Subject: driverless patrol van with its own drone

We run the patrol technology unit of a city police force. At night we have too few officers for our parks and business streets. We want a small driverless electric patrol van that carries a camera drone and a dock for it. It should show public notices on a screen and take alarm calls. It also carries an extinguisher, a first-aid kit and a defibrillator. We need 60 a year.

Closed for driving, it may be 3.0 m long, 1.25 m wide and 2.5 m high. It may weigh 800 kg empty and must carry 300 kg more. Its patrol camera must see all round while it drives. Loaded, it must reach 40 km/h, climb a 20% ramp and park on it. It has to turn between kerbs 8 m apart. Our permit caps continuous drive power at 5 kW.

A shift is 8 hours at 15 km/h, followed by at most 8 hours on a 220 V, 16 A socket. Our test equipment is for 76.8 V traction batteries.

Once the van stops, the drone must be ready for take-off within a minute. It must fly for 15 minutes, then land and recharge with nobody present. Its positioning can be 80 mm out.

The van lives outdoors, at 0 to 40 °C, and should meet IP55. A person beside it, or an officer 100 m away, must be able to stop the van and everything that moves on it. It takes 480 x 140 mm number plates.

We aim at €60,000 a van, tooling included. The maker is a special-vehicle body shop with two welders. It cannot pay for hard moulds or press tools over sixty vans a year.

## Design

**What the numbers ask for**

I size everything for 1,100 kg, which is the two mass limits added. On a 20% ramp the slope pulls with 1,100 x 9.81 x 0.196 = 2.1 kN. At a tyre radius of 255 mm that is 540 N m at the axle. A shift at 15 km/h needs about 160 N of rolling force, or roughly 0.85 kW from the battery. I allow 0.9 kW for computers, screen, sensors and dock cooling, so eight hours take about 14 kWh. The hard part is the dock, which has to launch a drone from a van that must stay low and see all round.

**Where the dock lives**

The simplest place is fixed on the roof. The shut dock is 655 mm high at its ridge. On its feet and isolators, over a roof at 1,661 mm, that ridge stands at 2,421 mm and blinds the camera to the rear. Lifting the camera's axis above it puts the camera's top at about 2.49 m, with no room left to look down past the dock.

Leaving the dock in the hold and flying in through the roof also loses. The drone is 614 mm across its propellers, and even the full width inside the roof's curb is 884 mm, which leaves 135 mm a side. An 80 mm positioning error uses most of that before any gust.

So the dock rides down into the hold and comes up 835 mm to work. The camera's axis can then stay at 2,120 mm.

Hinged roof doors would stand about half a metre up beside the dock, just where its own covers swing out. I use two level leaves that slide 370 mm sideways. The opened leaves leave about 52 mm beside each shut cover as the dock rises.

**Raising it in time**

The leaves take 370/40 = 9.3 s, the lift 835/25 = 33.4 s and the covers 82°/14 = 5.9 s, together 49 s.

A scissor lift with arms no longer than the 770 mm platform rises about 600 mm per pair. It would need two pairs, and all their joint play would sit under a landing pad. I choose two Tr16 x 4 screws, turned by one motor through line shafts and bevel boxes, so neither side can run ahead. The screws hang from ball bearings and work in tension. I estimate 60 kg lifted, or 590 N, against 1,200 N rated. The thread's lead angle is 5.2°, only just under its friction angle, so vibration could let the raised dock creep down. The lift motor therefore has a spring-set brake. Even without friction the load would turn the screws with only 590 x 0.004/2π = 0.38 N m, or 0.05 at the motor ahead of its 8:1 worm, and the brake holds 0.5.

Each leaf's motor gives at most 1.8 N m on a 15 mm pinion radius, or 120 N, for a leaf of about 7 kg on profile rails. An open dock cover of about 5 kg, with its centre 0.36 m out, asks 18 N m of a drive rated at 25; what wind adds has to be worked out.

The pad is a funnel. It leads the drone's feet into a pocket over an inductive charging coil, so nobody has to plug anything in. I expect it to catch a landing 100 mm off.

**Frame, cage and skin**

A welded steel ladder frame carries the running gear and battery. An aluminium cage sits on it on eight rubber mounts. One welded body would save bolts, but the two welders would then have to build everything in one large jig. The rails are 40 x 80 x 3 tube in S235. With 940 kg sprung, spread over the 1,730 mm wheelbase, the stress at a mount hole is about 78 MPa. A 2 g bump doubles that to 156, against a yield of 235.

The price aim decides the skin. Injection moulds are out, and hand-laid glass fibre costs hours on every panel. I vacuum-form 3 mm ABS and ASA over simple moulds and trim it on a router. That asks for draft and open shapes. ABS grows more than the cage: 40 K moves the ends of a 1.85 m bond line by 67e-6 x 40 x 927 = 2.5 mm. The long panels therefore lie on elastic beads 5 mm thick.

Sheet parts are lasered and bent, tubes are sawn to length, and lengths repeat where they can. Small hollow shapes, and the drone's hull and arms, are sintered nylon, which needs no tool.

**Drive, steering and battery**

Two hub motors would need two controllers and add weight to the wheels. One 5 kW motor on a bought 10:1 transaxle is cheaper. The axle needs about 580 N m on the ramp including rolling drag, and gets 660 N m at peak. The motor's 60 N m spring brake becomes 600 at the axle and holds the 540. At 5,500 rpm the gearing gives 53 km/h.

In front are double wishbones and a by-wire rack. Turning the wheels at a standstill takes about 3.4 kN near straight ahead, within the rack's 4 kN peak. At full lock the inner wheel's lever falls to 42 mm and the rack is too weak, so the van may steer there only while rolling. The lock is about 41° inside and 31° outside, which gives a circle of about 7 m between kerbs.

Four 19.2 V, 230 Ah iron-phosphate modules in series make 76.8 V and 17.7 kWh. They lie low between the axles in a pack that slides out sideways once a skirt is off.

Wheels, hubs, brakes, dampers, guide rails, sensors, lamps and screen are bought.

**Leads and stops**

Three leads to the dock hang in loops that follow the lift: mains, data and the stop circuit. Their plugs don't interchange. Under the van, leads are mostly held by lined clips on welded studs.

Three stop buttons, the call box's alarm button and a radio stop all reach one safety relay. It cuts the leaves, covers and lift, and opens the battery's contactors, so the spring brake drops. That alone brakes the loaded van with 600/0.255 = 2.35 kN, about 0.22 g, and the wheel brakes come on as well.

**Building and servicing it**

Frame first, then suspension, axle and wheels, then the pack from the side. The cage goes on with its floor and roof curb welded in. Lift and electrics follow while the sides are open, then panels, roof and leaves. The dock is built on the bench with its isolators and lowered onto the lift, and the rear panel follows. The top-hinged side door reaches the rescue kit, the fuses and the brake fluid. The dock's breakers have their own small door.

**Check**

- Size: met, at 2.69 m long, 1.12 m wide over the right stop button and the left side marker, and 2.19 m high over the camera; 3.0, 1.25 and 2.5 m are allowed.
- Empty mass: met on a budget of 680 kg, against 800. A sum of the parts comes out some 30 kg higher, so the first van must be weighed.
- Load of 300 kg: the rails stay below yield, at 156 of 235 MPa in a 2 g bump, but their fatigue at the mount holes has to be worked out; floor and springs are to be tested.
- Camera view while driving: met in every direction, but the roof hides the ground for about 9 m behind the van, which two small rear cameras watch. With the dock up, the view to the rear is blocked.
- 40 km/h, ramp and parking: met by calculation, the ramp only at peak torque and so only for short climbs. At 40 km/h rolling takes 160 N and air, even at a drag coefficient of 1, 0.6 x 1.12 x 2.19 x 11.1² = 181 N, together 3.8 kW of the motor's 5. The parking brake has just 11% in hand: if its maker can't promise 54 N m, new and worn, it must be a stronger one. On the way down, a stop would barely slow the van with it, so the vehicle controller, which gets every stop on two channels, has the brake unit apply the wheel brakes too. The auxiliary battery feeds both once the contactors are open. The stopping distance down the ramp is to be tested.
- Turning: met, at about 7 m of the 8.
- 5 kW, 76.8 V and number plates: met, by the 5 kW motor, four 19.2 V modules and plates of 480 x 140 mm.
- Eight-hour shift: 14 of 17.7 kWh, to be tested with real stops and starts. The drone's charges and the pack's ageing draw on the rest.
- Recharge: met, 230 Ah at the charger's 38 A = 6.1 h plus the taper, within 8 h. That is 2.9 kW at 76.8 V, from a 3.5 kW socket.
- Drone ready in a minute: met for the mechanism, 49 s at rated speeds; the drone's own start is to be tested.
- Flight time: 100 Wh at about 296 W is 20 minutes, to be tested, as are landing and charging.
- 0 to 40 °C: the bonds allow for it; the rest is to be tested.
- IP55: missed as it stands. The air slots have no filters and the slots for the covers' arms no wipers. Both must be fitted, and cooling tested through the filters. How large the filters must be for that, and how a wiper follows an arm round the tub's lower edge, has to be worked out.
- Stops: missed in part. While the van drives, the buttons of dock and hold are shut in, and the call box serves only the left side. The third button therefore stands on the right side, 1.2 m up, in series with the hold's. The stops don't cut the steering, the patrol camera or the drone's rotors. Added relays must cut the steering at standstill and the camera's motors at once; these motors need their own feed, or an alarm call would black out the picture. How the relays know safely that the van stands has to be worked out, and so has how a stop lands the drone and stills its rotors. The radio stop's range is to be tested.
- €60,000: not costed. Formed panels, bought running gear and repeated tube lengths serve it, but parts, hours and tooling must be priced before release.
- 60 a year: not shown; the weld hours per van have to be worked out for two welders.
- Notices, alarm calls and rescue kit: met, with a 1,130 x 706 mm screen, a call box and a rack for all three rescue items.

Some weak spots remain. With the leaves open the van is 1.76 m wide. Their edges come out at head height and need soft strips that stop them on touch. That need is missed: how a strip's lead follows the sliding leaf and reaches the safety relay, whose inputs are all taken, has to be worked out. At full lock and full bump, arches like the rear ones would leave the front tyres under 4 mm by my estimate, and rubbing could cut a tyre. The front arches are therefore trimmed 10 mm higher at the top, which leaves about 13 and still needs a trial fit. Large lasered parts have their edges brushed by hand before coating.

**Not yet safe among walkers**

The leaves' strips, the relays for steering and camera, the drone's stop, the filters and the wipers aren't in the model that follows. All of them hold up its release, filters and wipers included, since the van lives outdoors.

design.py (build123d, millimetres) builds the pieces and their assembly, and ends with product, the parts list, where each made piece names the folder of its shop programs. Its other words: bodies: what moves as one, the first standing still; joins: how the copies of a body hold; joints: a tree, each at 0 in the pose drawn; stops: copies that meet at the end of a range; loops: pins that close a linkage; couples: gears, screws, belts and cables; rolls: how it runs on the floor; springs: their two ends; order: each copy with the way it comes from, and how far; show: about six seconds of the product at work; along: threaded on before the wire is fixed; bends: pressed aside as the other moves; carries: the load of its use; yearly: how many are made in a year; spec: the ratings, loads, sizes and flows of such a product; aside: pushed off its place meanwhile; drives: what moves each axis; unit: two parts of one bought reducer or screw; harnesses: wires and cables with their ends, holds and runs, cut to length. Part 1 of 11:

FILE: design.py
"""Driverless police patrol van with a drone dock on a lift. x to its right, y forward, z up; y = 0 is midway between the axles."""
import math
from collections import defaultdict
from functools import cache

from build123d import *


# Road wheels: 145/60 R13 on 13 x 4.5J, four M12 studs on a 100 circle
WHEELBASE, TRACK, TYRE_R, TYRE_W, RIM_R, HUB_FACE, STUD_CIRCLE = 1730, 920, 255, 145, 165, 500, 100
AXLE = WHEELBASE / 2
NUT_CONE = [(0, -3), (6.7, -3), (9, 1)]  # the 60 degree seat of an M12 x 1.5 wheel nut

# Body skin
SKIN, SEAM, BOND, LAP, TOOLING_HOLE = 3, 3, 0.1, 15, 5.2
BEAD = 5  # room for the adhesive between skin and cage: 40 K move the ends of the longest panel by half of it
HALF, WAIST, EAVES, ROOF_EDGE, ROOF_TOP, SILL, HEM = 535, 647, 1556, 1598, 1661, 460, 184
SIDE_R, TAIL, TAIL_R, TAIL_CORNER, TAIL_DRAFT = 17000, -1295, 11000, 72, 1.5
NOSE, NOSE_Z, NOSE_R, NOSE_CORNER = 1345, 150, 5000, 320
DOOR_REAR, DOOR_FRONT, ROOF_SEAM, BAND_END, BAND_Z, LAMP_BAND = -1159, 698, (738, 748), 840, 1505, (637, 690)
STRAP_Y = (ROOF_SEAM[0] - 12, ROOF_SEAM[1] + 25)  # the strap under the roof's joint
ARCH_R, FLARE_R, FLARE = 283, 312, 12
ARCH_TRIM = (240, 10)  # the front arches are cut again with this radius, and so much higher at the top, for a steered tyre at full bump
ARCH_CLIPS = [(295, -30), (281, 92)]  # holes in the bumpers' flares that hold them for trimming
BUMPER_FRONT, BUMPER_REAR = 1355, -1333
FASCIA_Z, FASCIA_HALF, HEADER_HALF = (612, 1419), (412, 392), 330
HEADLAMP_X, HEADLAMP_Y, HEADLAMP_Z, HEADLAMP_D = 300, 1250, 765, 160
PLATE, FRONT_PLATE_Z = (480, 140), 412
RECESS = Plane((0, -1296, 378), x_dir=(1, 0, 0), z_dir=(0, -1, 0)).rotated((-10, 0, 0))
TAIL_LAMP_X, FLAP_X, FLAP_Z = (222, 280, 388, 450), (368, 490), (338, 478)
SCREEN_Y, SCREEN_Z, CALL_BOX = (-810, 320), (756, 1462), (515, 1358)
HANDLE, ROUND_COVER, MARKER, VENT = (-212, 808), (-385, 541), (775, 674), (856, 848)
FLASHER_Y, FLASHER_Z = (-850, 414), 1613
SIDE_STOP = (820, 1200)  # the stop button on the right side
LIDAR_Y, CAMERA_Y, FAIRING_TOP, CAMERA_TILT_Z, LIGHT_BAR = 795, 460, 1882, 2120, (215, 1850)
LENS_X, LENS_Z, FAIRING_WINDOW = (40, 268, 320), (6, 54), ((424, 535), (1680, 1758))

# Roof hatch
CURB_HALF, CURB_Y, CURB_TOP, SHEET = 445, (-1135, -140), 1750, 3
LEAF_TOP, LEAF_Z, LEAF_T, LEAF_BEND, LEAF_BEVEL, LEAF_SKIRT, LEAF_TRAVEL = (480, 1056), 1799, 2, 6, 44, 18.5, 370

# Dock, about the middle of its underside
DOCK = Pos(0, -580, 1850)
DOCK_HALF, DOCK_END, DOCK_H, PAD_FLOOR = 288, 290, 277, 288
COVER_PIVOT, COVER_OPEN, COVER_HALF, COVER_END, COVER_RIDGE, COVER_FOOT = (245, 54), 82, 316, 306, 655, 100

# Drone, about the middle of its rotors, level with its feet; it hovers over the pad with its nose to the right
HOVER, DRONE_X = 222, 20
FLIGHT, DRONE_FEET_X, DRONE_STANCE = round(math.hypot(HOVER, DRONE_X), 2), (-66, 84), 56  # it comes down onto the middle of the dock
NEST_X = sum(DRONE_FEET_X) / 2
DRONE = DOCK * Pos(DRONE_X, 0, PAD_FLOOR + HOVER)
ROTOR_X, ROTOR_Y, ROTOR_Z, PROPELLER_R = 180, 165, 184, 127  # landed, the blades clear the shut covers by 6 wherever they stop
ARM_REACH, ARM_ROOT, ARM_Z, ARM_SLOPE, ARM_L, ARM_SPIGOT = 177, 34, 102, 26, 158, (16, 22)
ARM_AXIS = Plane((ARM_ROOT, 0, ARM_Z), x_dir=(0, 1, 0), z_dir=(math.cos(math.radians(ARM_SLOPE)), 0, math.sin(math.radians(ARM_SLOPE))))
DRONE_DECK, DRONE_BELLY, DRONE_WALL, ESC_Z, GIMBAL, GIMBAL_BAY = 106, 12, 2, 82, (150, 0, 48), 57
DAMPER_H, GIMBAL_DAMPERS, GIMBAL_PLATE_Z = 7, [(GIMBAL[0] + x, y) for x in (-12, 12) for y in (-12, 12)], 95
ARM_CORNERS = ((1, 1), (-1, -1), (1, -1), (-1, 1))
ARM_PLACES = [Pos(x * ROTOR_X, y * ROTOR_Y) * Rot(0, 0, math.degrees(math.atan2(y, x))) * Pos(-ARM_REACH, 0) for x, y in ARM_CORNERS]
SHELL_SCREWS, BELLY_SCREWS, ESC_SCREWS = [(-68, 0), (84, 0)], [(-56, 0), (70, 0)], [(x, y) for x in (-15, 15) for y in (-15, 15)]

# Fittings in the skin
PANEL_PLUG, TAIL_LAMP_SEAT, TAIL_LAMP_Z, BRAKE_LAMP_Z = (-390, 1500), 325, 663.5, 1576
FLASHER_SCREWS, TAIL_LAMP_STUD_X, HEADLAMP_SCREW_CIRCLE, HEADLAMP_SEAT = [(-76, 0), (76, 0)], (232, 418), 148, -30
FLASHER_WELL = 6  # a flasher's socket lies so deep in its back, where the plug has room outside the roof cap
REAR_EYES, FRONT_EYES = [(-19, TAIL_LAMP_Z), (19, TAIL_LAMP_Z)], [(x, 1580) for x in (-130, -65, 0, 65)]
BAND_X, BAND_ROOT, BAND_TAPER, SIDE_EYE_HOLE = (514, 502), 740, 1.44, 21.9
SIDE_EYES = [Pos(side * BAND_X[0], BAND_ROOT, FRONT_EYES[0][1]) * Rot(0, 0, side * BAND_TAPER) * Pos(-side * 1.3, along) * Rot(0, side * 90, 0) for side in (1, -1) for along in (132, 182)]
FRONT_SIGN, FRONT_SIGN_Z, TOW_CAP, ROUND_COVER_SCREWS = (392, 180), 750, (100, 270), 128
PORT, PORT_PIN, PORT_DEPTH, PORT_OPEN = Plane((HALF + BOND, *ROUND_COVER), (0, 1, 0), (1, 0, 0)).location, (-54, 6.5), 34, 153
FLAP_PIN, FLAP_OPEN, INLET, HOLD_STOP = (346, -1320), 107, (440, -1262, 408), (425, 1130)
RELEASE = Plane((0, -20, -67.3), x_dir=(1, 0, 0), z_dir=(0, -1, 0)).location  # the door handle's plunger
BLIND_LEAD_Z, RTK_LEAD, GAUGE_LEAD = 1528, (-16, 269), (-100, 80)  # where leads pass the skin
MAST_H, LIGHT_BAR_LEG_X, STRINGER_X = 60, (-200, 200), (515, 496)
STAND_T, STAND_LEGS, STAND_BOLT_X, STAND_BOLT_Y = 6, [(x * side, y) for x, y in ((65, 400), (36, 705)) for side in (1, -1)], (-40, 40), (440, 658)  # the roof sensors' stand
SEAT_D, SEAT_SCREWS, FAIRING_SEAL = 86, {LIDAR_Y: (70, 4.5), CAMERA_Y: (62, 5.5)}, 2  # each sensor's screw circle and holes
BLIND_SCREWS, BLIND_SEAT_Y, ANTENNA = [(x, 1542) for x in (-28, 28)], 1176, (185, 480)

# Cage of welded aluminium tube
RIVET_NUT = 7
MOUNT_SLEEVE, WASHER_T = (22, 16), 4  # each body bolt floats 3 in the cage and 0.5 in the frame, which takes up the scatter of both weldments
TUBE, SLIM, CAGE_Z, FLOOR, CANT_X, CANT_Z = 40, 30, 600, 643, 511, 1558
POST_Y, SILL_X = (DOOR_REAR, DOOR_FRONT), HALF - SKIN - BEAD
JOIST_Y, BOW_Y, MOUNT_Y = (DOOR_REAR, -580, -116, 370, DOOR_FRONT), (DOOR_REAR, -116, DOOR_FRONT), (DOOR_REAR, -580, 370, DOOR_FRONT)
BULKHEAD_Y, NOSE_POST_Y, SKIRT_HANGER_Y, TAIL_STAY_X, CHAIN_X, PROP_X, PROP_L = 678, 1080, 470, 300, -150, 140, 1100
SKIRT_SCREW_Z, SCREEN_SCREW_Y, FLOOR_HOLES, BULKHEAD_HOLES = (330, 420), (-650, 160), [(0, 250), (130, 620), (300, 310)], [(0, 770), (-50, 1490)]
SCREEN_RIM, SCREEN_PLAY, SCREEN_SHIM = 21, 4, 4  # its body has play all round in the panel; washers, as many as it takes, fill the gap to the welded stringers
RESCUE, RESCUE_H, EXTINGUISHER, AID_CASE, DEFIBRILLATOR = Pos(130, -130, FLOOR), 130, (-200, 130), (-30, 130, 200), (160, 180, 110)  # x in the rack, then sizes in plan

# Side door
HINGE, HINGE_Y, DOOR_OPEN, DOOR_FRAME_Z, DOOR_GAP = (517, 1567), (-937, -470, 10, 480), 80, (662, 1548), 34
STILE_Y = (DOOR_REAR + TUBE / 2 + DOOR_GAP + SLIM / 2, DOOR_FRONT - TUBE / 2 - DOOR_GAP - SLIM / 2)
DOOR_TOP, STRAP_T, KNUCKLE, DRIP_Z = EAVES - 2.5, 3, (11.6, 100, 70), (HINGE[1] + 7, ROOF_EDGE)  # the straps pass over the skin's top edge; a knuckle's diameter, length and middle part
DOOR_RIB_Y = (HANDLE[0] + 290, HANDLE[0] - 290)
STAY_TOP, STAY_FOOT, LATCH, LATCH_THROW = (496, 1490), (512, 1050), (468, HANDLE[0]), 12
STAY_PISTON, STAY_STROKE = (140, 150), 200  # a gas spring's piston, from its upper eye, with the door shut

# Ladder frame and battery
TRAY, TRAY_Z, TRAY_T, HANGER_Y = (820, 600, 240), 164, 2, 332
CASTER_TRAIL = 15  # the kingpins stand so far ahead of the hubs, and the wheels trail straight
KINGPIN_Y = AXLE + CASTER_TRAIL
RAIL_X, RAIL_Y, RAIL_Z, CROSS_Y = 200, (-1230, 1225), (485, 565), (-1210, -667, -HANGER_Y, HANGER_Y, 1145, KINGPIN_Y)
TRAY_RIB, PACK_VENT, SOCKET_SCREWS = 20, (200, 170), [(u, v) for u in (-63, 63) for v in (-20, 20)]
MODULE, MODULE_X, MODULE_Y, POLE_Y = (180, 380, 212), (-285, -95, 95, 285), -95, 160
MODULE_FEET = [(x, y) for x in (-79, 79) for y in (-140, 140)]
MODULE_SCREWS = [(x + u, MODULE_Y + v) for x in MODULE_X for u, v in MODULE_FEET]
TRAY_BOLTS, LEDGE, LID_SCREW_X, LID_SCREW_Y = [(x, y) for x in (-388, 388) for y in (-275, 275)], (12, 8), (-360, -180, 0, 180, 360), (-200, 0, 200)
LEDGE_X, LEDGE_Y = (size / 2 - TRAY_T - LEDGE[0] / 2 for size in TRAY[:2])

# Suspension and steering
PLATE_T, EAR_T, EAR_GAP, EAR_H, FRAME_GAP, END_PLAY = 10, 5, 40, 35, 160, 0.4
ARM_IN, ARM_OUT, WISHBONE_Z, KINGPIN, KINGPIN_H, KNUCKLE_X = 150, 335, (170, 340), 390, 84, 430
DAMPER_X, DAMPER_L, SPRING_SEAT, SPRING_L, SPRING_D, SPRING_WIRE = 255, 310, 60, 200, 66, (10, 9)
STRUT_X, STRUT_SLOPE, STRUT_Y = 120, 38, (HANGER_Y + TUBE / 2, KINGPIN_Y - FRAME_GAP / 2 - EAR_T)
PISTON, FRONT_STROKE, REAR_STROKE, SPRING_PRELOAD = (124, 136), (34, -22), (42, -42), 44  # out and in; the front buffers meet before a steered tyre can reach its arch
KINGPIN_D, KINGPIN_PILOT, KINGPIN_SHIM, KINGPIN_HEAD, KINGPIN_THREAD, KINGPIN_FILLET = 16, 12, 1, (22, 8), (10, 17), 0.6
KINGPIN_SLEEVE_L = KINGPIN_H - 2 * KINGPIN_SHIM - END_PLAY - 6
BAR_Z, BAR_D, BAR_END_D, BAR_SLEEVE_L, LEVER_L, LEVER_T, DROP_X, DROP_EAR_Y, STUD_NECK = RAIL_Z[0] - 15, 17, 20, EAR_GAP - END_PLAY - 6, 200, 8, 270, -56, 20  # the anti-roll bar and its drop links
DROP_Y, DROP_FOOT_Z = KINGPIN_Y + DROP_EAR_Y - EAR_T / 2 - STUD_NECK, WISHBONE_Z[1] + PLATE_T / 2 + EAR_H
SPIGOT_D, SPIGOT_L, APEX, APEX_BOLTS = 50, 7, (96, 108), [(x, z) for x in (28, -28) for z in (-40, 40)]
REAR_DAMPER_X, REAR_DAMPER_FOOT, REAR_DAMPER_RISE, TRAIL_Y, AXLE_TUBE, CASE_HALF, MOTOR_OFFSET = 275, (-800, 245), 300, -HANGER_Y - TUBE / 2 - EAR_H, 60, 70, -155
EYE_SHANK, ARM_SPLAY, ARM_APEX_X, AXLE_ROLL, PANHARD_X, PANHARD_Y, PANHARD_Z = 40, 24, 19, 8.8, (-280, 220), CROSS_Y[0], TYRE_R + 15 + EAR_H
STEER_ARM, RACK_END, RACK_Y, RACK_TRAVEL, BALL_Z = (-17, -110), 205, -125, 60, 277
HUB_BOLTS, CALIPER_BOLTS, CASE_BOLTS = [(y, z) for y in (-50, 50) for z in (-22, 22)], [(100, -32), (100, 32)], [(y, z) for y in (-45, 45) for z in (-45, 45)]
RACK_BOLTS, BOOSTER_BOLTS = [(x, z) for x in (-90, 90) for z in (272, 332)], [(-45, 425), (45, 425)]

# Leaf guides and lift
HATCH = Pos(0, sum(CURB_Y) / 2, 0)
CURB_END = (CURB_Y[1] - CURB_Y[0]) / 2
GUIDE_H, GUIDE_PITCH, CARRIAGE_L, CARRIAGE_HOLES = 28, 60, 61.4, [(x, y) for x in (-13, 13) for y in (-13, 13)]
STOP_L, STOP_H, STOP_SCREW_Y, STOP_PLATE_T, STOP_BLOCK = 6, 21, (-12, 12), 4, (16, 40, 26)  # a buffer lies along its rail, STOP_H over the rail's foot
SWITCH_L, SWITCH_GAP, LEAF_SWITCHES, LEAF_SWITCH_Z = 26, 2, [(420, 275), (420, 245)], 1738  # the leaf's switches: shut, open
RIB_Y, RIB_Z, RIB_T, LEAF_CARRIAGE_X, LEAF_RAIL_L, RACK_SCREW_X = 460.5, 1785, 12, 416, 440, (80, 260, 380)
GEAR_M, PINION_TEETH, PINION_Z, LEAF_MOTOR_Y = 1.5, 20, 1756.5, 417
BRACKET_T, SEAT_REACH, ADJUST, SQUEEZE, SEAT_FLOAT, SEAT_SLOT = 8, CURB_END - SHEET - RIB_Y, 1.5, 1.5, 2.5, 4.5  # slots let a screw move by ADJUST each way
LEAF_MOTOR_HOLES, CURB_SCREW_Z, CURB_STRIP_X = [(x, z) for x in (-15, 15) for z in (-35, 13)], (1686, 1718), (-62, 177)
LIFT = Pos(0, DOCK.position.Y, 0)
LIFT_TRAVEL, COLUMN_X, COLUMN_T, LIFT_RAIL_Y, LIFT_RAIL_L, LIFT_CARRIAGE_Z, SCREW_X = 835, 425, 8, 85, 1044, (1535, 1675), 352
YOKE_T, NUT_Z, DECK_Z, DECK_T, HEAD_Z, SHAFT_Z = 4, 1611, 1740, 5, (1700, 1725), 678
COLUMN_BOLTS, DECK_BOLTS = [(y, z) for y in (-35, 35) for z in (663, 1578)], [(x, y) for x in (320, 360) for y in (-90, 90)]
BEARING_BOLTS = [(11, y) for y in (-18.5, 18.5)]  # their washers lap the outer ring of a lead screw's bearing

# Dock fittings
PANEL_SCREWS, DOCK_FEET, FOOT_H, MOUNT_H = [(x, z) for x in (-272, 272) for z in (60, 150, 240)], [(x, y) for x in (-230, 230) for y in (-240, 240)], 75, 30
DOCK_STOP, POCKET, DOCK_PLUG_X, GAUGE, RAIN = (-178, 228), ((-244, -24), (32, 152)), (-183, -116, -51), (232, 65), (205, 195)
COVER_ARM_Y, COVER_BLOCK_Y, CARRIER_HALF = 140, 155, 240
COVER_BEAD, COVER_BEAD_Z = 2, (140, 473)  # 40 K shear the beads between a cover and its carrier by a third
CARRIER_X = COVER_HALF - SKIN - COVER_BEAD - 2
LIFT_TIE_X, LIFT_TIE_Z, STOP_SOCKET = (DOCK_PLUG_X[0], CHAIN_X, DOCK_PLUG_X[1]), 1712, (-22, -175)
PAD_VENTS, PAD_DRAIN, COOLER_PORTS = [(-30, 120), (90, 120)], (78, -45), [(x, 98) for x in (-63, 63)]  # cold air to the drone's battery and back; outside air in and out
DOCK_VENT, RTK_SCREWS, RTK_DISC_SCREWS = ((-20, 160), (135, 252)), [(-28, 243), (-4, 243)], [(x, -345) for x in (-48, 48)]
RTK_DISC, KEYPAD_SCREWS = (0, -DOCK_END - 80, 292), [(u, v) for u in (-39, 39) for v in (-21, 21)]
CABINET_T, CABINET_MOUTH, CABINET_LOCKS, CABINET_LOCK_SEAT, CABINET_OPEN = 12, 32, [(233, 85), (233, 205)], 5, 111  # the switch cabinet's door and its two screws
CABINET_PIN, CABINET_LUG_Z, CABINET_LUG_H, CABINET_SCREWS = (16, 6.5), (45, 245), 14, [(35, 62), (35, 228), (190, 51), (190, 239)]  # its hinge, and the cabinet's screws behind the door
UNSCREWED = 14 * 360  # so far those screws turn until they come out
POCKET_STUDS, POCKET_WALL, GAUGE_SCREW_CIRCLE = [(-225, 168), (-150, 168), (-225, 20), (-60, 20)], 4, 56
PAD_HALF, PAD_LAP, PAD_SCREW_Y = DOCK_HALF + 4, 19, (-95, 95)  # the pad's skirt laps over the tub's sides, and is screwed to them under the side seals
PAD_SCREW_Z = DOCK_H + 9
PAD_SKIRT = Plane((DOCK_HALF - SHEET / 2, 0, PAD_SCREW_Z), x_dir=(0, 1, 0), z_dir=(55, 0, 1)).offset(5)  # its outside, which has draft
LINER_X, LINER_STEP, LINER_END, LINER_FOOT, LINER_ROOF = (1.5, 293), (172, 534), 262, 335, 636
LINER_SCREWS, LINER_VENTS, FINGERS, FINGER_SCREW_Z = [(y, z) for y in (-COVER_ARM_Y, COVER_ARM_Y) for z in (360, 440)], [(x, y) for x in (35, 140) for y in (-130, 0, 130)], [(-70, 571), (70, 571)], (-14, 14)
GUIDE_SCREWS, GUIDE_STAND = [(25, 570), (55, 595)], 6.5
WALL_SCREWS, SCORE = [(y, z) for y in (-262, 262) for z in (92, 178, 264)], 0.3  # the lines below are scored this wide and deep
PANEL_SEAMS = [[(-284, 16), (284, 16)], [(-244, 158), (-244, 222), (-222, 252)], [(-142, 264), (-62, 264)], [(-24, 158), (-24, 220)]]
WINDOW_GRID = [[(x, a), (x, b)] for x in range(54, 200, 28) for a, b in ((44, 96), (200, 246))] + [[(28, z), (reach, z)] for z, reach in ((70, 216), (98, 222), (198, 220), (222, 216))]
SOCKET_SLOPE, KEYPAD = 25, (-88, 234)
MAINS_THREAD, NETWORK_THREAD = 23, 18
SOCKET_ROOF = Plane((0, -269, 140), x_dir=(1, 0, 0), z_dir=(0, -math.sin(math.radians(SOCKET_SLOPE)), -math.cos(math.radians(SOCKET_SLOPE))))
ARM_PIN = Plane((-24, 0, 32), x_dir=(0, 1, 0), z_dir=(-3, 0, 4))  # the cross pins of a cover's shaft go in along this normal
COVER_DRIVE_SCREWS = [(x, y) for x in (-22, 22) for y in (-14, 14)] + [(x, y) for x in (-16, 16) for y in (-COVER_BLOCK_Y, COVER_BLOCK_Y)]
DRONE_EYES, DRONE_FLANK, RTK_DOME_X, RECEIVER_LEAD = [(-24, 38), (46, 38)], 51, -25, (57, -14)
NOSE_EYES = [Plane((176.5, side * 27.5, DRONE_DECK + 7), x_dir=(-side, 1, 0), z_dir=(1, side, 0.25)) for side in (-1, 1)]

# Bought electric units: length, width, height, sockets, fins; and where they are screwed down
UNITS = {"Driving computer": (280, 200, 80, 5, True), "Vehicle controller": (270, 130, 40, 5, False), "Router": (200, 100, 40, 6, False), "Screen player": (150, 100, 35, 3, False),
         "Fuse box": (260, 100, 50, 3, False), "Converter": (200, 140, 65, 1, True), "Mains inverter": (280, 170, 85, 1, True), "Charger": (250, 170, 90, 2, True),
         "Auxiliary battery": (180, 150, 170, 1, False), "Motor controller": (240, 180, 75, 4, True), "Battery manager": (180, 90, 35, 1, False), "Contactor box": (240, 100, 110, 0, False),
         "Dock cooler": (260, 170, 190, 1, False), "Dock supply": (170, 80, 50, 2, False), "Dock battery": (130, 65, 95, 1, False), "Dock computer": (110, 70, 30, 3, False),
         "Safety relay": (170, 70, 40, 0, False), "Stop receiver": (110, 70, 35, 0, False), "Lift contactor": (110, 70, 60, 0, False), "Master switch": (60, 60, 50, 0, False), "Dock fuse block": (110, 60, 35, 0, False)}
LID_SOCKETS = {"Vehicle controller": 3, "Safety relay": 3, "Stop receiver": 1, "Lift contactor": 1, "Charger": 1, "Driving computer": 2, "Router": 1, "Dock computer": 1, "Dock fuse block": 3}
TURNED_UNITS = ("Vehicle controller", "Fuse box", "Mains inverter", "Charger", "Auxiliary battery", "Dock battery")
BULKHEAD_UNITS = {"Driving computer": (-250, 1420), "Router": (110, 1380), "Screen player": (360, 1380), "Vehicle controller": (308, 890), "Fuse box": (-260, 900)}
SWITCH_UNITS, DOCK_WALL_UNITS = {"Safety relay": (290, 770), "Master switch": (-125, 700)}, {"Dock fuse block": (-150, 190)}
HOLD_FAN, FAN_H, FAN_SCREWS = (260, 1495), 38, [(u, v) for u in (-52.5, 52.5) for v in (-52.5, 52.5)]
RADIO_UNITS, LIFT_UNITS, DOOR_SWITCH = {"Stop receiver": (90, 1480)}, {"Lift contactor": (-150, -460)}, (SILL_X - SLIM - 16, -400)
STOP_PANEL_SCREWS, RESERVOIR, RESERVOIR_SCREWS = [(HOLD_STOP[0], HOLD_STOP[1] + v) for v in (-52, 52)], (432, 700), [(u, 104) for u in (-12, 12)]
FLOOR_UNITS = {"Converter": (-300, 480), "Mains inverter": (-270, 110), "Charger": (290, 110), "Auxiliary battery": (-50, 480)}
PACK_UNITS, PACK_SOCKET = {"Contactor box": (130, 200), "Battery manager": (-220, 210)}, (200, 130)
DOCK_UNITS = {"Dock cooler": (28, 175), "Dock supply": (-105, 35), "Dock battery": (125, -188), "Dock computer": (130, 35)}
BOARD, BOARD_HOLES, STANDOFF_H, HATCH_BOARD, DOCK_BOARD = (120, 80), [(x, y) for x in (-55, 55) for y in (-35, 35)], 8, (70, 900), (-110, -170)


CUT, KEEP = Mode.SUBTRACT, Mode.INTERSECT
BASE = (Align.CENTER, Align.CENTER, Align.MIN)
SIDES = (1, -1)


def side_view(x=0):
    """Sketch plane (y, z) that faces +x."""
    return Plane.YZ.offset(x)


def rear_view(y=0):
    """Sketch plane (x, z) that faces -y."""
    return Plane.XZ.offset(-y)


def plan_view(z=0):
    return Plane.XY.offset(z)


def facing(at, way, x_dir=None):
    """A place whose z points along way."""
    return Plane(at, x_dir=x_dir or ((0, 1, 0) if way[0] else (1, 0, 0)), z_dir=way).location


def corner(before, at, after, radius):
    """Where a radius leaves the two edges of a corner, and the cosine of half the turn."""
    a, b = (before - at).normalized(), (after - at).normalized()
    half = math.radians(180 - a.get_angle(b)) / 2
    return at + a * radius * math.tan(half), at + b * radius * math.tan(half), math.cos(half)


def outline(points, plane=Plane.XY):
    """A sketch through corners (u, v) or (u, v, radius)."""
    spots, runs = [Vector(p[0], p[1]) for p in points], []
    for k, p in enumerate(points):
        if len(p) > 2 and p[2]:
            a, b, c = corner(spots[k - 1], spots[k], spots[(k + 1) % len(spots)], p[2])
            runs.append((a, ((a + b) / 2 + spots[k] * c) / (1 + c), b))
        else:
            runs.append((spots[k],))
    edges = [Edge.make_three_point_arc(*run) for run in runs if len(run) == 3]
    edges += [Edge.make_line(a[-1], b[0]) for a, b in zip(runs, runs[1:] + runs[:1]) if (a[-1] - b[0]).length > 1e-5]
    return Face(Wire(edges)).transform_shape(plane.reverse_transform)


def oblong(us, vs, r=0):
    return [(us[0], vs[0], r), (us[1], vs[0], r), (us[1], vs[1], r), (us[0], vs[1], r)]


def centred(u, v, w, h, r=0):
    return oblong((u - w / 2, u + w / 2), (v - h / 2, v + h / 2), r)


def both_sides(half):
    """An outline from its right half."""
    return half + [(-p[0], *p[1:]) for p in half[::-1] if p[0]]


def slab(points, plane, amount, mode=Mode.ADD):
    extrude(outline(points, plane), amount=amount, dir=plane.z_dir, mode=mode)


def block(xs, ys, zs, r=0, mode=Mode.ADD):
    slab(oblong(xs, ys, r), plan_view(zs[0]), zs[1] - zs[0], mode)


def bosses(plane, spots, d, amount, mode=Mode.ADD):
    for spot in spots:
        add(Solid.make_cylinder(d / 2, abs(amount), Plane(plane.from_local_coords(tuple(spot)), z_dir=plane.z_dir * amount)), mode=mode)


def holes(plane, spots, d, amount):
    bosses(plane, spots, d, amount, CUT)


def tapped(plane, spots, d, depth):
    """Blind threads below the plane, with the tap drill's run-out."""
    holes(plane, spots, d, -depth)
    holes(plane, spots, round(d - PITCH[d] + 0.01, 1), -depth - 4 * PITCH[d])


def turned(profile, plane=Plane.XY, mode=Mode.ADD):
    """Revolves (radius, height) about the plane's normal."""
    revolve(outline(profile, Plane(plane.origin, plane.x_dir, -plane.y_dir)), Axis(plane.origin, plane.z_dir), mode=mode)


def grid(us, vs):
    return [(u, v) for u in us for v in vs]


def ring_of(count, d, start=0, at=(0, 0)):
    return [(at[0] + d / 2 * math.cos(a), at[1] + d / 2 * math.sin(a)) for a in (math.radians(start + 360 * k / count) for k in range(count))]


def fold(plane, a, b, t, angle, leg=0, r=None):
    """Bends the sheet that lies on plane at its edge a-b (the metal is to the right of it), toward the plane's normal if angle is positive.
    Adds a straight leg, and gives the flange's plane: u from a along the edge, v away from the bend."""
    a, b, r = plane.from_local_coords(a), plane.from_local_coords(b), r or t
    flat, length = Plane(a, b - a, plane.z_dir), (b - a).length
    axis = Axis(a + plane.z_dir * (t + r if angle > 0 else -r), (b - a) * angle)
    revolve(outline(oblong((0, length), (0, t)), Plane(a, flat.x_dir, -flat.y_dir)), axis, abs(angle))
    turn = Axis((0, 0, 0), axis.direction)
    flange = Plane(axis.position + (a - axis.position).rotate(turn, abs(angle)), flat.x_dir, flat.z_dir.rotate(turn, abs(angle)))
    if leg:
        slab(oblong((0, length), (0, leg)), flange, t)
    return flange


def sculpt(rings, wall=0, floor=0, crown=0):
    """A smooth solid through rings (blend, [(x, y, z, radius), ...]), each anticlockwise about the way to the next; the first and last are flat.
    Each ring's edge is rounded over its blend (one length, or one each way); floor and crown round the first and the last, which then have a wall too. With wall: the solid that much further in."""
    rows = []
    for _, ring in rings:
        spots = [Vector(p[:3]) for p in ring]
        turns = [corner(spots[k - 1], spots[k], spots[(k + 1) % len(ring)], p[3]) for k, p in enumerate(ring)]
        rows.append([pole for (a, b, c), at in zip(turns, spots) for pole in ((a, 1), (at, c), (b, 1))])

    def toward(row, other, blend):
        f = min(0.48, blend * len(row) / sum((p - q).length for (p, _), (q, _) in zip(row, other)))
        return [(p + (q - p) * f, v + (w - v) * f) for (p, v), (q, w) in zip(row, other)]

    def middle(row):
        return [(sum((p for p, _ in row), Vector()) / len(row), w) for _, w in row]

    net, n = [], len(rows[0])
    for before, row, after, blend in zip([middle(rows[0])] + rows, rows, rows[1:] + [middle(rows[-1])], [floor] + [b for b, _ in rings[1:-1]] + [crown]):
        back, onward = blend if isinstance(blend, tuple) else (blend, blend)
        net += [toward(row, before, back), [(p, 0.75 * w) for p, w in row], toward(row, after, onward)] if blend else [row]

    def inward(i, j):
        p = net[i][j][0]
        normals = [((net[i][(j + s) % n][0] - p) * s).cross((net[i + t][j][0] - p) * t).normalized() for s in SIDES for t in SIDES if 0 <= i + t < len(net)]
        mean = sum(normals, Vector()) / len(normals)
        shift = mean * (-wall / mean.dot(mean))
        if i == 0 and not floor or i == len(net) - 1 and not crown:
            up, run = (net[i][4][0] - net[i][1][0]).cross(net[i][7][0] - net[i][1][0]), net[1 if i == 0 else i - 1][j][0] - p
            shift -= run * (shift.dot(up) / run.dot(up))
        return p + shift

    poles = [[inward(i, j) for j in range(n)] for i in range(len(net))]
    around = [span for j in range(0, n, 3) for span in ((j, j + 1, j + 2), (j + 2, (j + 3) % n))]
    along = [span for i in range(-1 if floor else 0, len(net), 3) for span in ((i, i + 1), (i + 1, i + 2, i + 3)) if span[0] >= 0 and span[-1] < len(net)]
    patches = [Face.make_bezier_surface([[poles[i][j] for j in js] for i in span], [[net[i][j][1] for j in js] for i in span]) for span in along for js in around]
    ends = [Face(Wire([Edge.make_bezier(*(poles[i][j] for j in js), weights=[net[i][j][1] for j in js]) for js in around])) for i in (0, -1)]
    return Solid(Shell(patches + ends)).fix()


def level(z, points):
    return [(p[0], p[1], z, p[2]) for p in points]


def box_tube(w, h, wall, length, r=0):
    """Rectangular tube along x about the origin, w along y."""
    slab(centred(0, 0, w, h, r), side_view(-length / 2), length)
    slab(centred(0, 0, w - 2 * wall, h - 2 * wall, max(r - wall, 0)), side_view(-length / 2), length, CUT)


def plain_tube(w, h, wall, length, r=0):
    with BuildPart() as tube:
        box_tube(w, h, wall, length, r)
    return tube.part


def mitred_tube(w, h, wall, run, angle, r):
    """Tube along x that spans two parallel faces, run apart, at this angle to their normal."""
    half, slant = run / math.cos(math.radians(angle)) / 2, w * math.tan(math.radians(angle))
    with BuildPart() as tube:
        box_tube(w, h, wall, 2 * (half + w), r)
        slab([(-half - slant, -w), (half - slant, -w), (half + slant, w), (slant - half, w)], plan_view(-h), 2 * h, KEEP)
    return tube.part


def round_tube(d, bore, length):
    with BuildPart() as tube:
        Cylinder(d / 2, length, align=BASE)
        Hole(bore / 2)
    return tube.part


PITCH = {2: 0.4, 2.5: 0.45, 3: 0.5, 4: 0.7, 5: 0.8, 6: 1, 8: 1.25, 10: 1.5, 12: 1.75, 22: 1.5, 50: 1.5}
THREADS = defaultdict(list)


def threads(unit, plane, spots, d, amount, male=False, pitch=None):
    """Tapped holes or studs of a bought unit, which are also listed under its name."""
    bosses(plane, spots, d, amount, Mode.ADD if male else CUT)
    THREADS[unit] += [{"male": male, "d": d, "pitch": pitch or PITCH[d], "from": plane.from_local_coords((*s, 0)), "to": plane.from_local_coords((*s, amount))} for s in spots]


def on(plane, spots, flip=False):
    """Places on a sketch plane, z along its normal."""
    return [plane.location * Pos(*s) * Rot(180 * flip, 0, 0) for s in spots]


def each(*levels):
    """Every product of the places in the lists, the first changing slowest."""
    places = [Location()]
    for one in levels:
        places = [a * b for a in places for b in (one if isinstance(one, list) else [one])]
    return places


# Standard parts

HEXAGON = {4: (7, 2.8, 3.2, 5), 5: (8, 3.5, 4.7, 6.2), 6: (10, 4, 5.2, 7), 8: (13, 5.3, 6.8, 9.2), 10: (16, 6.4, 8.4, 11.4)}  # across flats, head, nut, lock nut
THIN_NUT = {5: (8, 2.7), 6: (10, 3.2), 12: (18, 6)}  # across flats, height


def hexagon(flats):
    return ring_of(6, flats / math.cos(math.pi / 6))


@cache
def make_cap_screw(d, length):
    head = {2: 3.8, 3: 5.5, 4: 7, 5: 8.5, 6: 10, 8: 13}[d]
    with BuildPart() as screw:
        turned([(0, -length), (d / 2, -length), (d / 2, 0), (head / 2, 0), (head / 2, d), (0, d)])
        slab(hexagon(0.8 * d), plan_view(0.45 * d), d, CUT)
    return screw.part


@cache
def make_button_screw(d, length):
    with BuildPart() as screw:
        turned([(0, -length), (d / 2, -length), (d / 2, 0), (0.95 * d, 0), (0.9 * d, 0.2 * d), (0.4 * d, 0.55 * d), (0, 0.55 * d)])
        slab(hexagon(0.6 * d), plan_view(0.2 * d), d, CUT)
    return screw.part


@cache
def make_bolt(d, length):
    with BuildPart() as bolt:
        slab(hexagon(HEXAGON[d][0]), Plane.XY, HEXAGON[d][1])
        bosses(Plane.XY, [(0, 0)], d, -length)
    return bolt.part


@cache
def make_lock_nut(d):
    flats, _, high, over_all = HEXAGON[d]
    with BuildPart() as nut:
        slab(hexagon(flats), Plane.XY, high)
        Cylinder(0.42 * flats, over_all, align=BASE)
        Hole(d / 2)
    return nut.part


@cache
def make_thin_nut(d):
    flats, high = THIN_NUT[d]
    with BuildPart() as nut:
        slab(hexagon(flats), Plane.XY, high)
        Hole(d / 2)
    return nut.part


@cache
def make_special_nut(name, pitch):
    """A thin M12 nut with a fine or a left-hand thread."""
    flats, high = THIN_NUT[12]
    with BuildPart() as nut:
        slab(hexagon(flats), Plane.XY, high)
        threads(name, Plane.XY, [(0, 0)], 12, high, pitch=pitch)
    return nut.part


@cache
def make_rivet_nut():
    """M5, thin head, as set flush in a 7 hole. Its closed end and the seal under its head keep spray out of the pack, the hold and the dock."""
    with BuildPart() as nut:
        bosses(Plane.XY, [(0, 0)], RIVET_NUT, -14)
        threads("rivet nut", Plane.XY, [(0, 0)], 5, -12)
    return nut.part


@cache
def make_tapping_screw(d, length):
    with BuildPart() as screw:
        turned([(0, -length), (0.1 * d, -length), (d / 2, 0.8 * d - length), (d / 2, 0), (0.95 * d, 0), (0.95 * d, 0.5 * d), (0.6 * d, 0.8 * d), (0, 0.8 * d)])
    return screw.part


@cache
def make_spring_pin(d, length):
    with BuildPart() as pin:
        Cylinder(d / 2, length)
        Hole(0.3 * d)
    return pin.part


def unit_screws(name, places):
    """Where the screws of a bought electric unit stand on the sheet that carries it."""
    (u, v), (long, wide) = places[name], UNITS[name][:2]
    return [(u + side * (long / 2 + 9), v + side * (wide / 2 - 12)) for side in SIDES]


def unit_socket(name, k):
    """The mouth of its socket k: first those on the -y side, then those in the lid."""
    long, wide, high, count, _ = UNITS[name]
    if k >= count:
        return Pos((k - count - (LID_SOCKETS[name] - 1) / 2) * (long - 10) / LID_SOCKETS[name], 0, high + 8)
    return facing(((k - (count - 1) / 2) * (long - 10) / count, -wide / 2 - 8, min(high / 2, 22)), (0, -1, 0))


@cache
def make_unit(name):
    long, wide, high, count, fins = UNITS[name]
    with BuildPart() as unit:
        block((-long / 2, long / 2), (-wide / 2, wide / 2), (0, high), 6)
        block((-long / 2 - 18, long / 2 + 18), (-wide / 2, wide / 2), (0, 4), 6)
        holes(Plane.XY, unit_screws(name, {name: (0, 0)}), 5.5, 4)
        if fins:
            with Locations((0, 0, high)), GridLocations(16, 1, int(long / 16) - 1, 1):
                Box(10, wide, 24, mode=CUT)
        for k in range(count):
            slab(centred(0, 0, min(48, (long - 10) / count - 3), 22, 3), Plane(unit_socket(name, k)), -8)
        for k in range(LID_SOCKETS.get(name, 0)):
            slab(centred(0, 0, min(44, long / 4), 22, 3), Plane(unit_socket(name, count + k)), -20)
    return unit.part



def side_x(z, inset=0):
    return HALF - SIDE_R + math.sqrt((SIDE_R - inset) ** 2 - (z - WAIST) ** 2)


def on_side(y, z, side=1):
    """A place on the body's side, z out and y up."""
    lean = math.degrees(math.asin((z - WAIST) / SIDE_R))
    return facing((side * side_x(z), y, z), (side, 0, 0), (0, side, 0)) * Rot(-lean, 0, 0)


def tail_y(z):
    return TAIL + TAIL_R - math.sqrt(TAIL_R ** 2 - (z - WAIST) ** 2)


@cache
def hull(wall=0):
    """The sides and the nose above the waist."""
    with BuildPart() as body:
        block((-600, 600), (-1250, 1400), (560, 1620))
        for side in SIDES:
            bosses(rear_view(1500), [(side * (HALF - SIDE_R), WAIST)], 2 * (SIDE_R - wall), 3000, KEEP)
        with Locations((0, NOSE - NOSE_R, NOSE_Z)):
            Sphere(NOSE_R - wall, mode=KEEP)
        fillet([e for e in body.edges() if e.bounding_box().size.Z > 1000 and e.center().Y > 0], NOSE_CORNER - wall)
    return body.part


@cache
def tail(wall=0):
    """The rear above the waist; its sides have draft."""
    with BuildPart() as body:
        block((-600, 600), (-1400, -1100), (560, 1640))
        for side in SIDES:
            drafted = Pos(side * (HALF - BOND), POST_Y[0] - TUBE / 2) * Rot(0, 0, -side * TAIL_DRAFT) * rear_view(300).location
            bosses(Plane(drafted), [(-side * SIDE_R, WAIST)], 2 * (SIDE_R - wall), 600, KEEP)
        bosses(side_view(-700), [(TAIL + TAIL_R, WAIST)], 2 * (TAIL_R - wall), 1400, KEEP)
        fillet([e for e in body.edges() if e.bounding_box().size.Z > 1000 and e.center().Y < -1200], TAIL_CORNER - wall)
    return body.part


def tail_sheet(front, zs):
    add(tail())
    add(tail(SKIN), mode=CUT)
    block((-600, 600), (-1400, front), zs, mode=KEEP)


@cache
def hull_skin(out=0):
    with BuildPart() as skin:
        add(hull(-out))
        add(hull(SKIN - out), mode=CUT)
    return skin.part


def flare(y, side, wall):
    """The raised lip round a wheel arch."""
    top, edge = HALF + FLARE - wall, FLARE_R - 0.3 * wall
    turned([(0, top - 110), (edge + 96 - wall / 2, top - 110), (edge + 40 - wall / 2, top - 25 + 0.3 * wall, 40 - wall), (edge, top, 20 - wall), (0, top + 25)], Plane((0, y, TYRE_R), (0, 0, -1), (side, 0, 0)))


def arch(y):
    slab([(y - ARCH_R, 0), (y + ARCH_R, 0), (y + ARCH_R, TYRE_R + ARCH_R, ARCH_R - 5), (y - ARCH_R, TYRE_R + ARCH_R, ARCH_R - 5)], side_view(-600), 1200, CUT)
    if y > 0:
        holes(side_view(-600), [(y, TYRE_R + ARCH_R + ARCH_TRIM[1] - ARCH_TRIM[0])], 2 * ARCH_TRIM[0], 1200)


def fascia_outline(grow=0):
    return both_sides([(FASCIA_HALF[0] + grow, FASCIA_Z[0] - grow, 70 + grow), (FASCIA_HALF[1] + grow, FASCIA_Z[1] + grow, 70 + grow)])


def make_rear_panel():
    with BuildPart() as panel:
        tail_sheet(DOOR_REAR - SEAM / 2, (LAMP_BAND[1] + 2, EAVES))
        holes(rear_view(-1200), [PANEL_PLUG], 50, 150)
    return panel.part


def make_lamp_band():
    with BuildPart() as band:
        tail_sheet(DOOR_REAR - SEAM / 2, LAMP_BAND)
        for side in SIDES:
            slab(centred(side * TAIL_LAMP_SEAT, TAIL_LAMP_Z, 160, 26, 5), rear_view(-1250), 100, CUT)
        holes(rear_view(-1250), REAR_EYES, 22, 100)
        holes(rear_view(-1250), [(side * x, TAIL_LAMP_Z) for side in SIDES for x in TAIL_LAMP_STUD_X], 4.5, 100)
    return band.part


def make_rear_eaves_band():
    with BuildPart() as band:
        tail_sheet(POST_Y[0] - TUBE / 2 - 1, (EAVES + 2, ROOF_EDGE + BEAD - 0.5))
        slab(centred(0, BRAKE_LAMP_Z, 360, 14, 5), rear_view(-1200), 100, CUT)
    return band.part


def side_sheet(side):
    add(hull_skin())
    block((side * 400, side * 600), (DOOR_REAR + SEAM / 2, DOOR_FRONT - SEAM / 2), (WAIST + 1, EAVES), mode=KEEP)


def make_door_skin():
    with BuildPart() as skin:
        side_sheet(1)
        slab(centred(*HANDLE, 170, 92, 10), side_view(500), 60, CUT)
        block((400, 600), POST_Y, (DOOR_TOP, EAVES + 1), mode=CUT)
    return skin.part


def screen_outline(inset):
    return oblong((SCREEN_Y[0] + inset, SCREEN_Y[1] - inset), (SCREEN_Z[0] + inset, SCREEN_Z[1] - inset), 6)


def make_screen_panel():
    with BuildPart() as panel:
        side_sheet(-1)
        slab(screen_outline(SCREEN_RIM - SCREEN_PLAY), side_view(-560), 80, CUT)
        slab(centred(*CALL_BOX, 70, 160, 6), side_view(-560), 80, CUT)
    return panel.part


@cache
def quarter_sheet():
    with BuildPart() as panel:
        add(hull_skin())
        slab([(DOOR_FRONT + SEAM / 2, WAIST + 1), (1400, WAIST + 1), (1400, BAND_Z), (BAND_END, BAND_Z, 3.2), (BAND_END, EAVES), (DOOR_FRONT + SEAM / 2, EAVES)], side_view(HEADER_HALF + SEAM / 2), 300, KEEP)
        slab(fascia_outline(-LAP), rear_view(1400), 400, CUT)
        for k in range(4):  # air slots
            slab(centred(VENT[0], VENT[1] - 22 * k, 96, 11, 5), side_view(500), 60, CUT)
        holes(side_view(500), [MARKER], 22, 60)
        holes(side_view(500), grid((MARKER[0] - 50, MARKER[0] + 70), [MARKER[1]]), TOOLING_HOLE, 60)  # under the rub strip
        holes(rear_view(1400), [(402, 700), (HEADER_HALF + 12, FASCIA_Z[1] - 9)], TOOLING_HOLE, 400)  # under the fascia
    return panel.part


def make_right_quarter_panel():
    with BuildPart() as panel:
        add(quarter_sheet())
        holes(Plane(on_side(*SIDE_STOP)).offset(5), [(0, 0)], 22.3, -15)  # IEC 60947-5-1 panel hole
    return panel.part


def make_left_quarter_panel():
    with BuildPart() as panel:
        mirror(quarter_sheet(), Plane.YZ)
    return panel.part

def make_header_panel():
    with BuildPart() as panel:
        add(hull_skin())
        block((SEAM / 2 - HEADER_HALF, HEADER_HALF - SEAM / 2), (900, 1400), (FASCIA_Z[1] - LAP, BAND_Z), mode=KEEP)
    return panel.part


def make_fascia():
    with BuildPart() as fascia:
        add(hull_skin(SKIN + BOND))
        slab(fascia_outline(), rear_view(1400), 400, KEEP)
        holes(rear_view(1400), grid((HEADLAMP_X, -HEADLAMP_X), [HEADLAMP_Z]), HEADLAMP_D, 300)
        block((-600, 600), (900, 1132), (0, 1600), mode=CUT)
    return fascia.part


@cache
def flank(wall=0):
    """The right side below the waist, with its two flares."""
    with BuildPart() as body:
        slab([(490, 120), (HALF - 9 - wall, 120), (HALF - 9 - wall, HEM + 16, 60 + wall), (HALF - wall, 250, 60 - wall), (HALF - wall, 700), (490, 700)], rear_view(1300), 2600)
        for y in (AXLE, -AXLE):
            flare(y, 1, wall)
    return body.part


def left_flank():
    return flank(SKIN).mirror(Plane.YZ)


def sill_outline(grow=0):
    """The seams between the sill panel and the two bumpers."""
    return [(DOOR_REAR + SEAM / 2 - grow, 700), (DOOR_REAR + SEAM / 2 - grow, 455 - grow / 2, 30 + grow), (-1040, 385 - grow), (850 + grow, 385 - grow), (1040 + grow, 700)]


@cache
def sill_sheet():
    with BuildPart() as panel:
        add(flank())
        add(flank(SKIN), mode=CUT)
        slab(sill_outline(), side_view(515), 60, KEEP)
        block((500, 600), (-1300, 1300), (WAIST - 2, 800), mode=CUT)
        slab(skirt_outline(SEAM), side_view(500), 80, CUT)
        for y in (AXLE, -AXLE):
            arch(y)
    return panel.part


def make_right_sill_panel():
    with BuildPart() as panel:
        add(sill_sheet())
        holes(side_view(500), [ROUND_COVER], 104, 60)
        holes(side_view(500), ring_of(4, ROUND_COVER_SCREWS, 45, ROUND_COVER), 4.5, 60)
    return panel.part


def make_left_sill_panel():
    with BuildPart() as panel:
        mirror(sill_sheet(), Plane.YZ)
    return panel.part


def skirt_outline(grow=0):
    return both_sides([(700, HEM), (700, 330 + grow), (565, SILL + grow, 25 + grow)])


@cache
def make_skirt():
    """Comes off to swap the battery."""
    with BuildPart() as skirt:
        add(flank())
        add(flank(SKIN), mode=CUT)
        slab(skirt_outline(), side_view(515), 60, KEEP)
        for y in (AXLE, -AXLE):
            arch(y)
    return skirt.part


@cache
def front_bumper_body(wall=0):
    rows = [(0, 120, -22, 255), (30, 250, 0, 255), (25, 560, 0, 275), (15, 606, -27, 305), (0, 700, -38, 325)]  # blend, z, set-back, corner radius
    return sculpt([(blend, level(z, both_sides([(HALF + 3, 800, 5), (HALF - 9, BUMPER_FRONT + back - 22, r), (130, BUMPER_FRONT + back, 1000)]))) for blend, z, back, r in rows], wall)


@cache
def front_bumper_form(wall=0):
    with BuildPart() as body:
        add(front_bumper_body(wall))
        for side in SIDES:
            flare(AXLE, side, wall)
    return body.part


def lip_outline(grow=0):
    return both_sides([(448 + grow, HEM - 20), (388 + grow, 332 + grow, 50 + grow)])


def make_front_bumper():
    with BuildPart() as bumper:
        add(front_bumper_form())
        add(front_bumper_form(SKIN), mode=CUT)
        block((-600, 600), (900, 1400), (HEM, WAIST - 2), mode=KEEP)
        slab(sill_outline(SEAM), side_view(-600), 1200, CUT)
        arch(AXLE)
        slab(fascia_outline(2), rear_view(1400), 220, CUT)
        slab(lip_outline(-LAP), rear_view(1400), 200, CUT)
        holes(rear_view(1400), grid((-200, 200), [FRONT_PLATE_Z + 45]), TOOLING_HOLE, 100)  # under the number plate
        holes(side_view(-600), [(AXLE + u, TYRE_R + v) for u, v in ARCH_CLIPS], TOOLING_HOLE, 1200)
    return bumper.part


def make_bumper_lip():
    with BuildPart() as lip:
        add(front_bumper_body(-SKIN - BOND))
        add(front_bumper_body(-BOND), mode=CUT)
        slab(lip_outline(), rear_view(1400), 112, KEEP)
        block((-600, 600), (900, 1400), (0, HEM), mode=CUT)
        slab(centred(*TOW_CAP, 52, 52, 12), rear_view(1400), 100, CUT)
    return lip.part


@cache
def rear_bumper_body(wall=0):
    rows = [(0, 120, 30, 150), (20, 240, 0, 140), (8, 545, 0, 130), (12, 622, 36, 80), (0, 700, 38, 78)]  # blend, z, set-back, corner radius
    return sculpt([(blend, level(z, both_sides([(HALF - 2, BUMPER_REAR + back, r), (HALF + 6, -950, 5)]))) for blend, z, back, r in rows], wall)


@cache
def rear_bumper_form(wall=0):
    floor = [(*RECESS.from_local_coords(p[:2]), p[2]) for p in both_sides([(318, -104, 25), (282, 84, 25)])]
    mouth = [[(x, BUMPER_REAR + depth, z, r) for x, z, r in both_sides([(332 + grow, 264 - grow, 35 + grow), (312 + grow, 488 + grow, 35 + grow)])] for depth, grow in ((2, 0), (-6, 26))]
    with BuildPart() as body:
        add(rear_bumper_body(wall))
        for side in SIDES:
            flare(-AXLE, side, wall)
        add(sculpt([(0, floor), (5, mouth[0]), (0, mouth[1])], -wall, floor=15), mode=CUT)
    return body.part
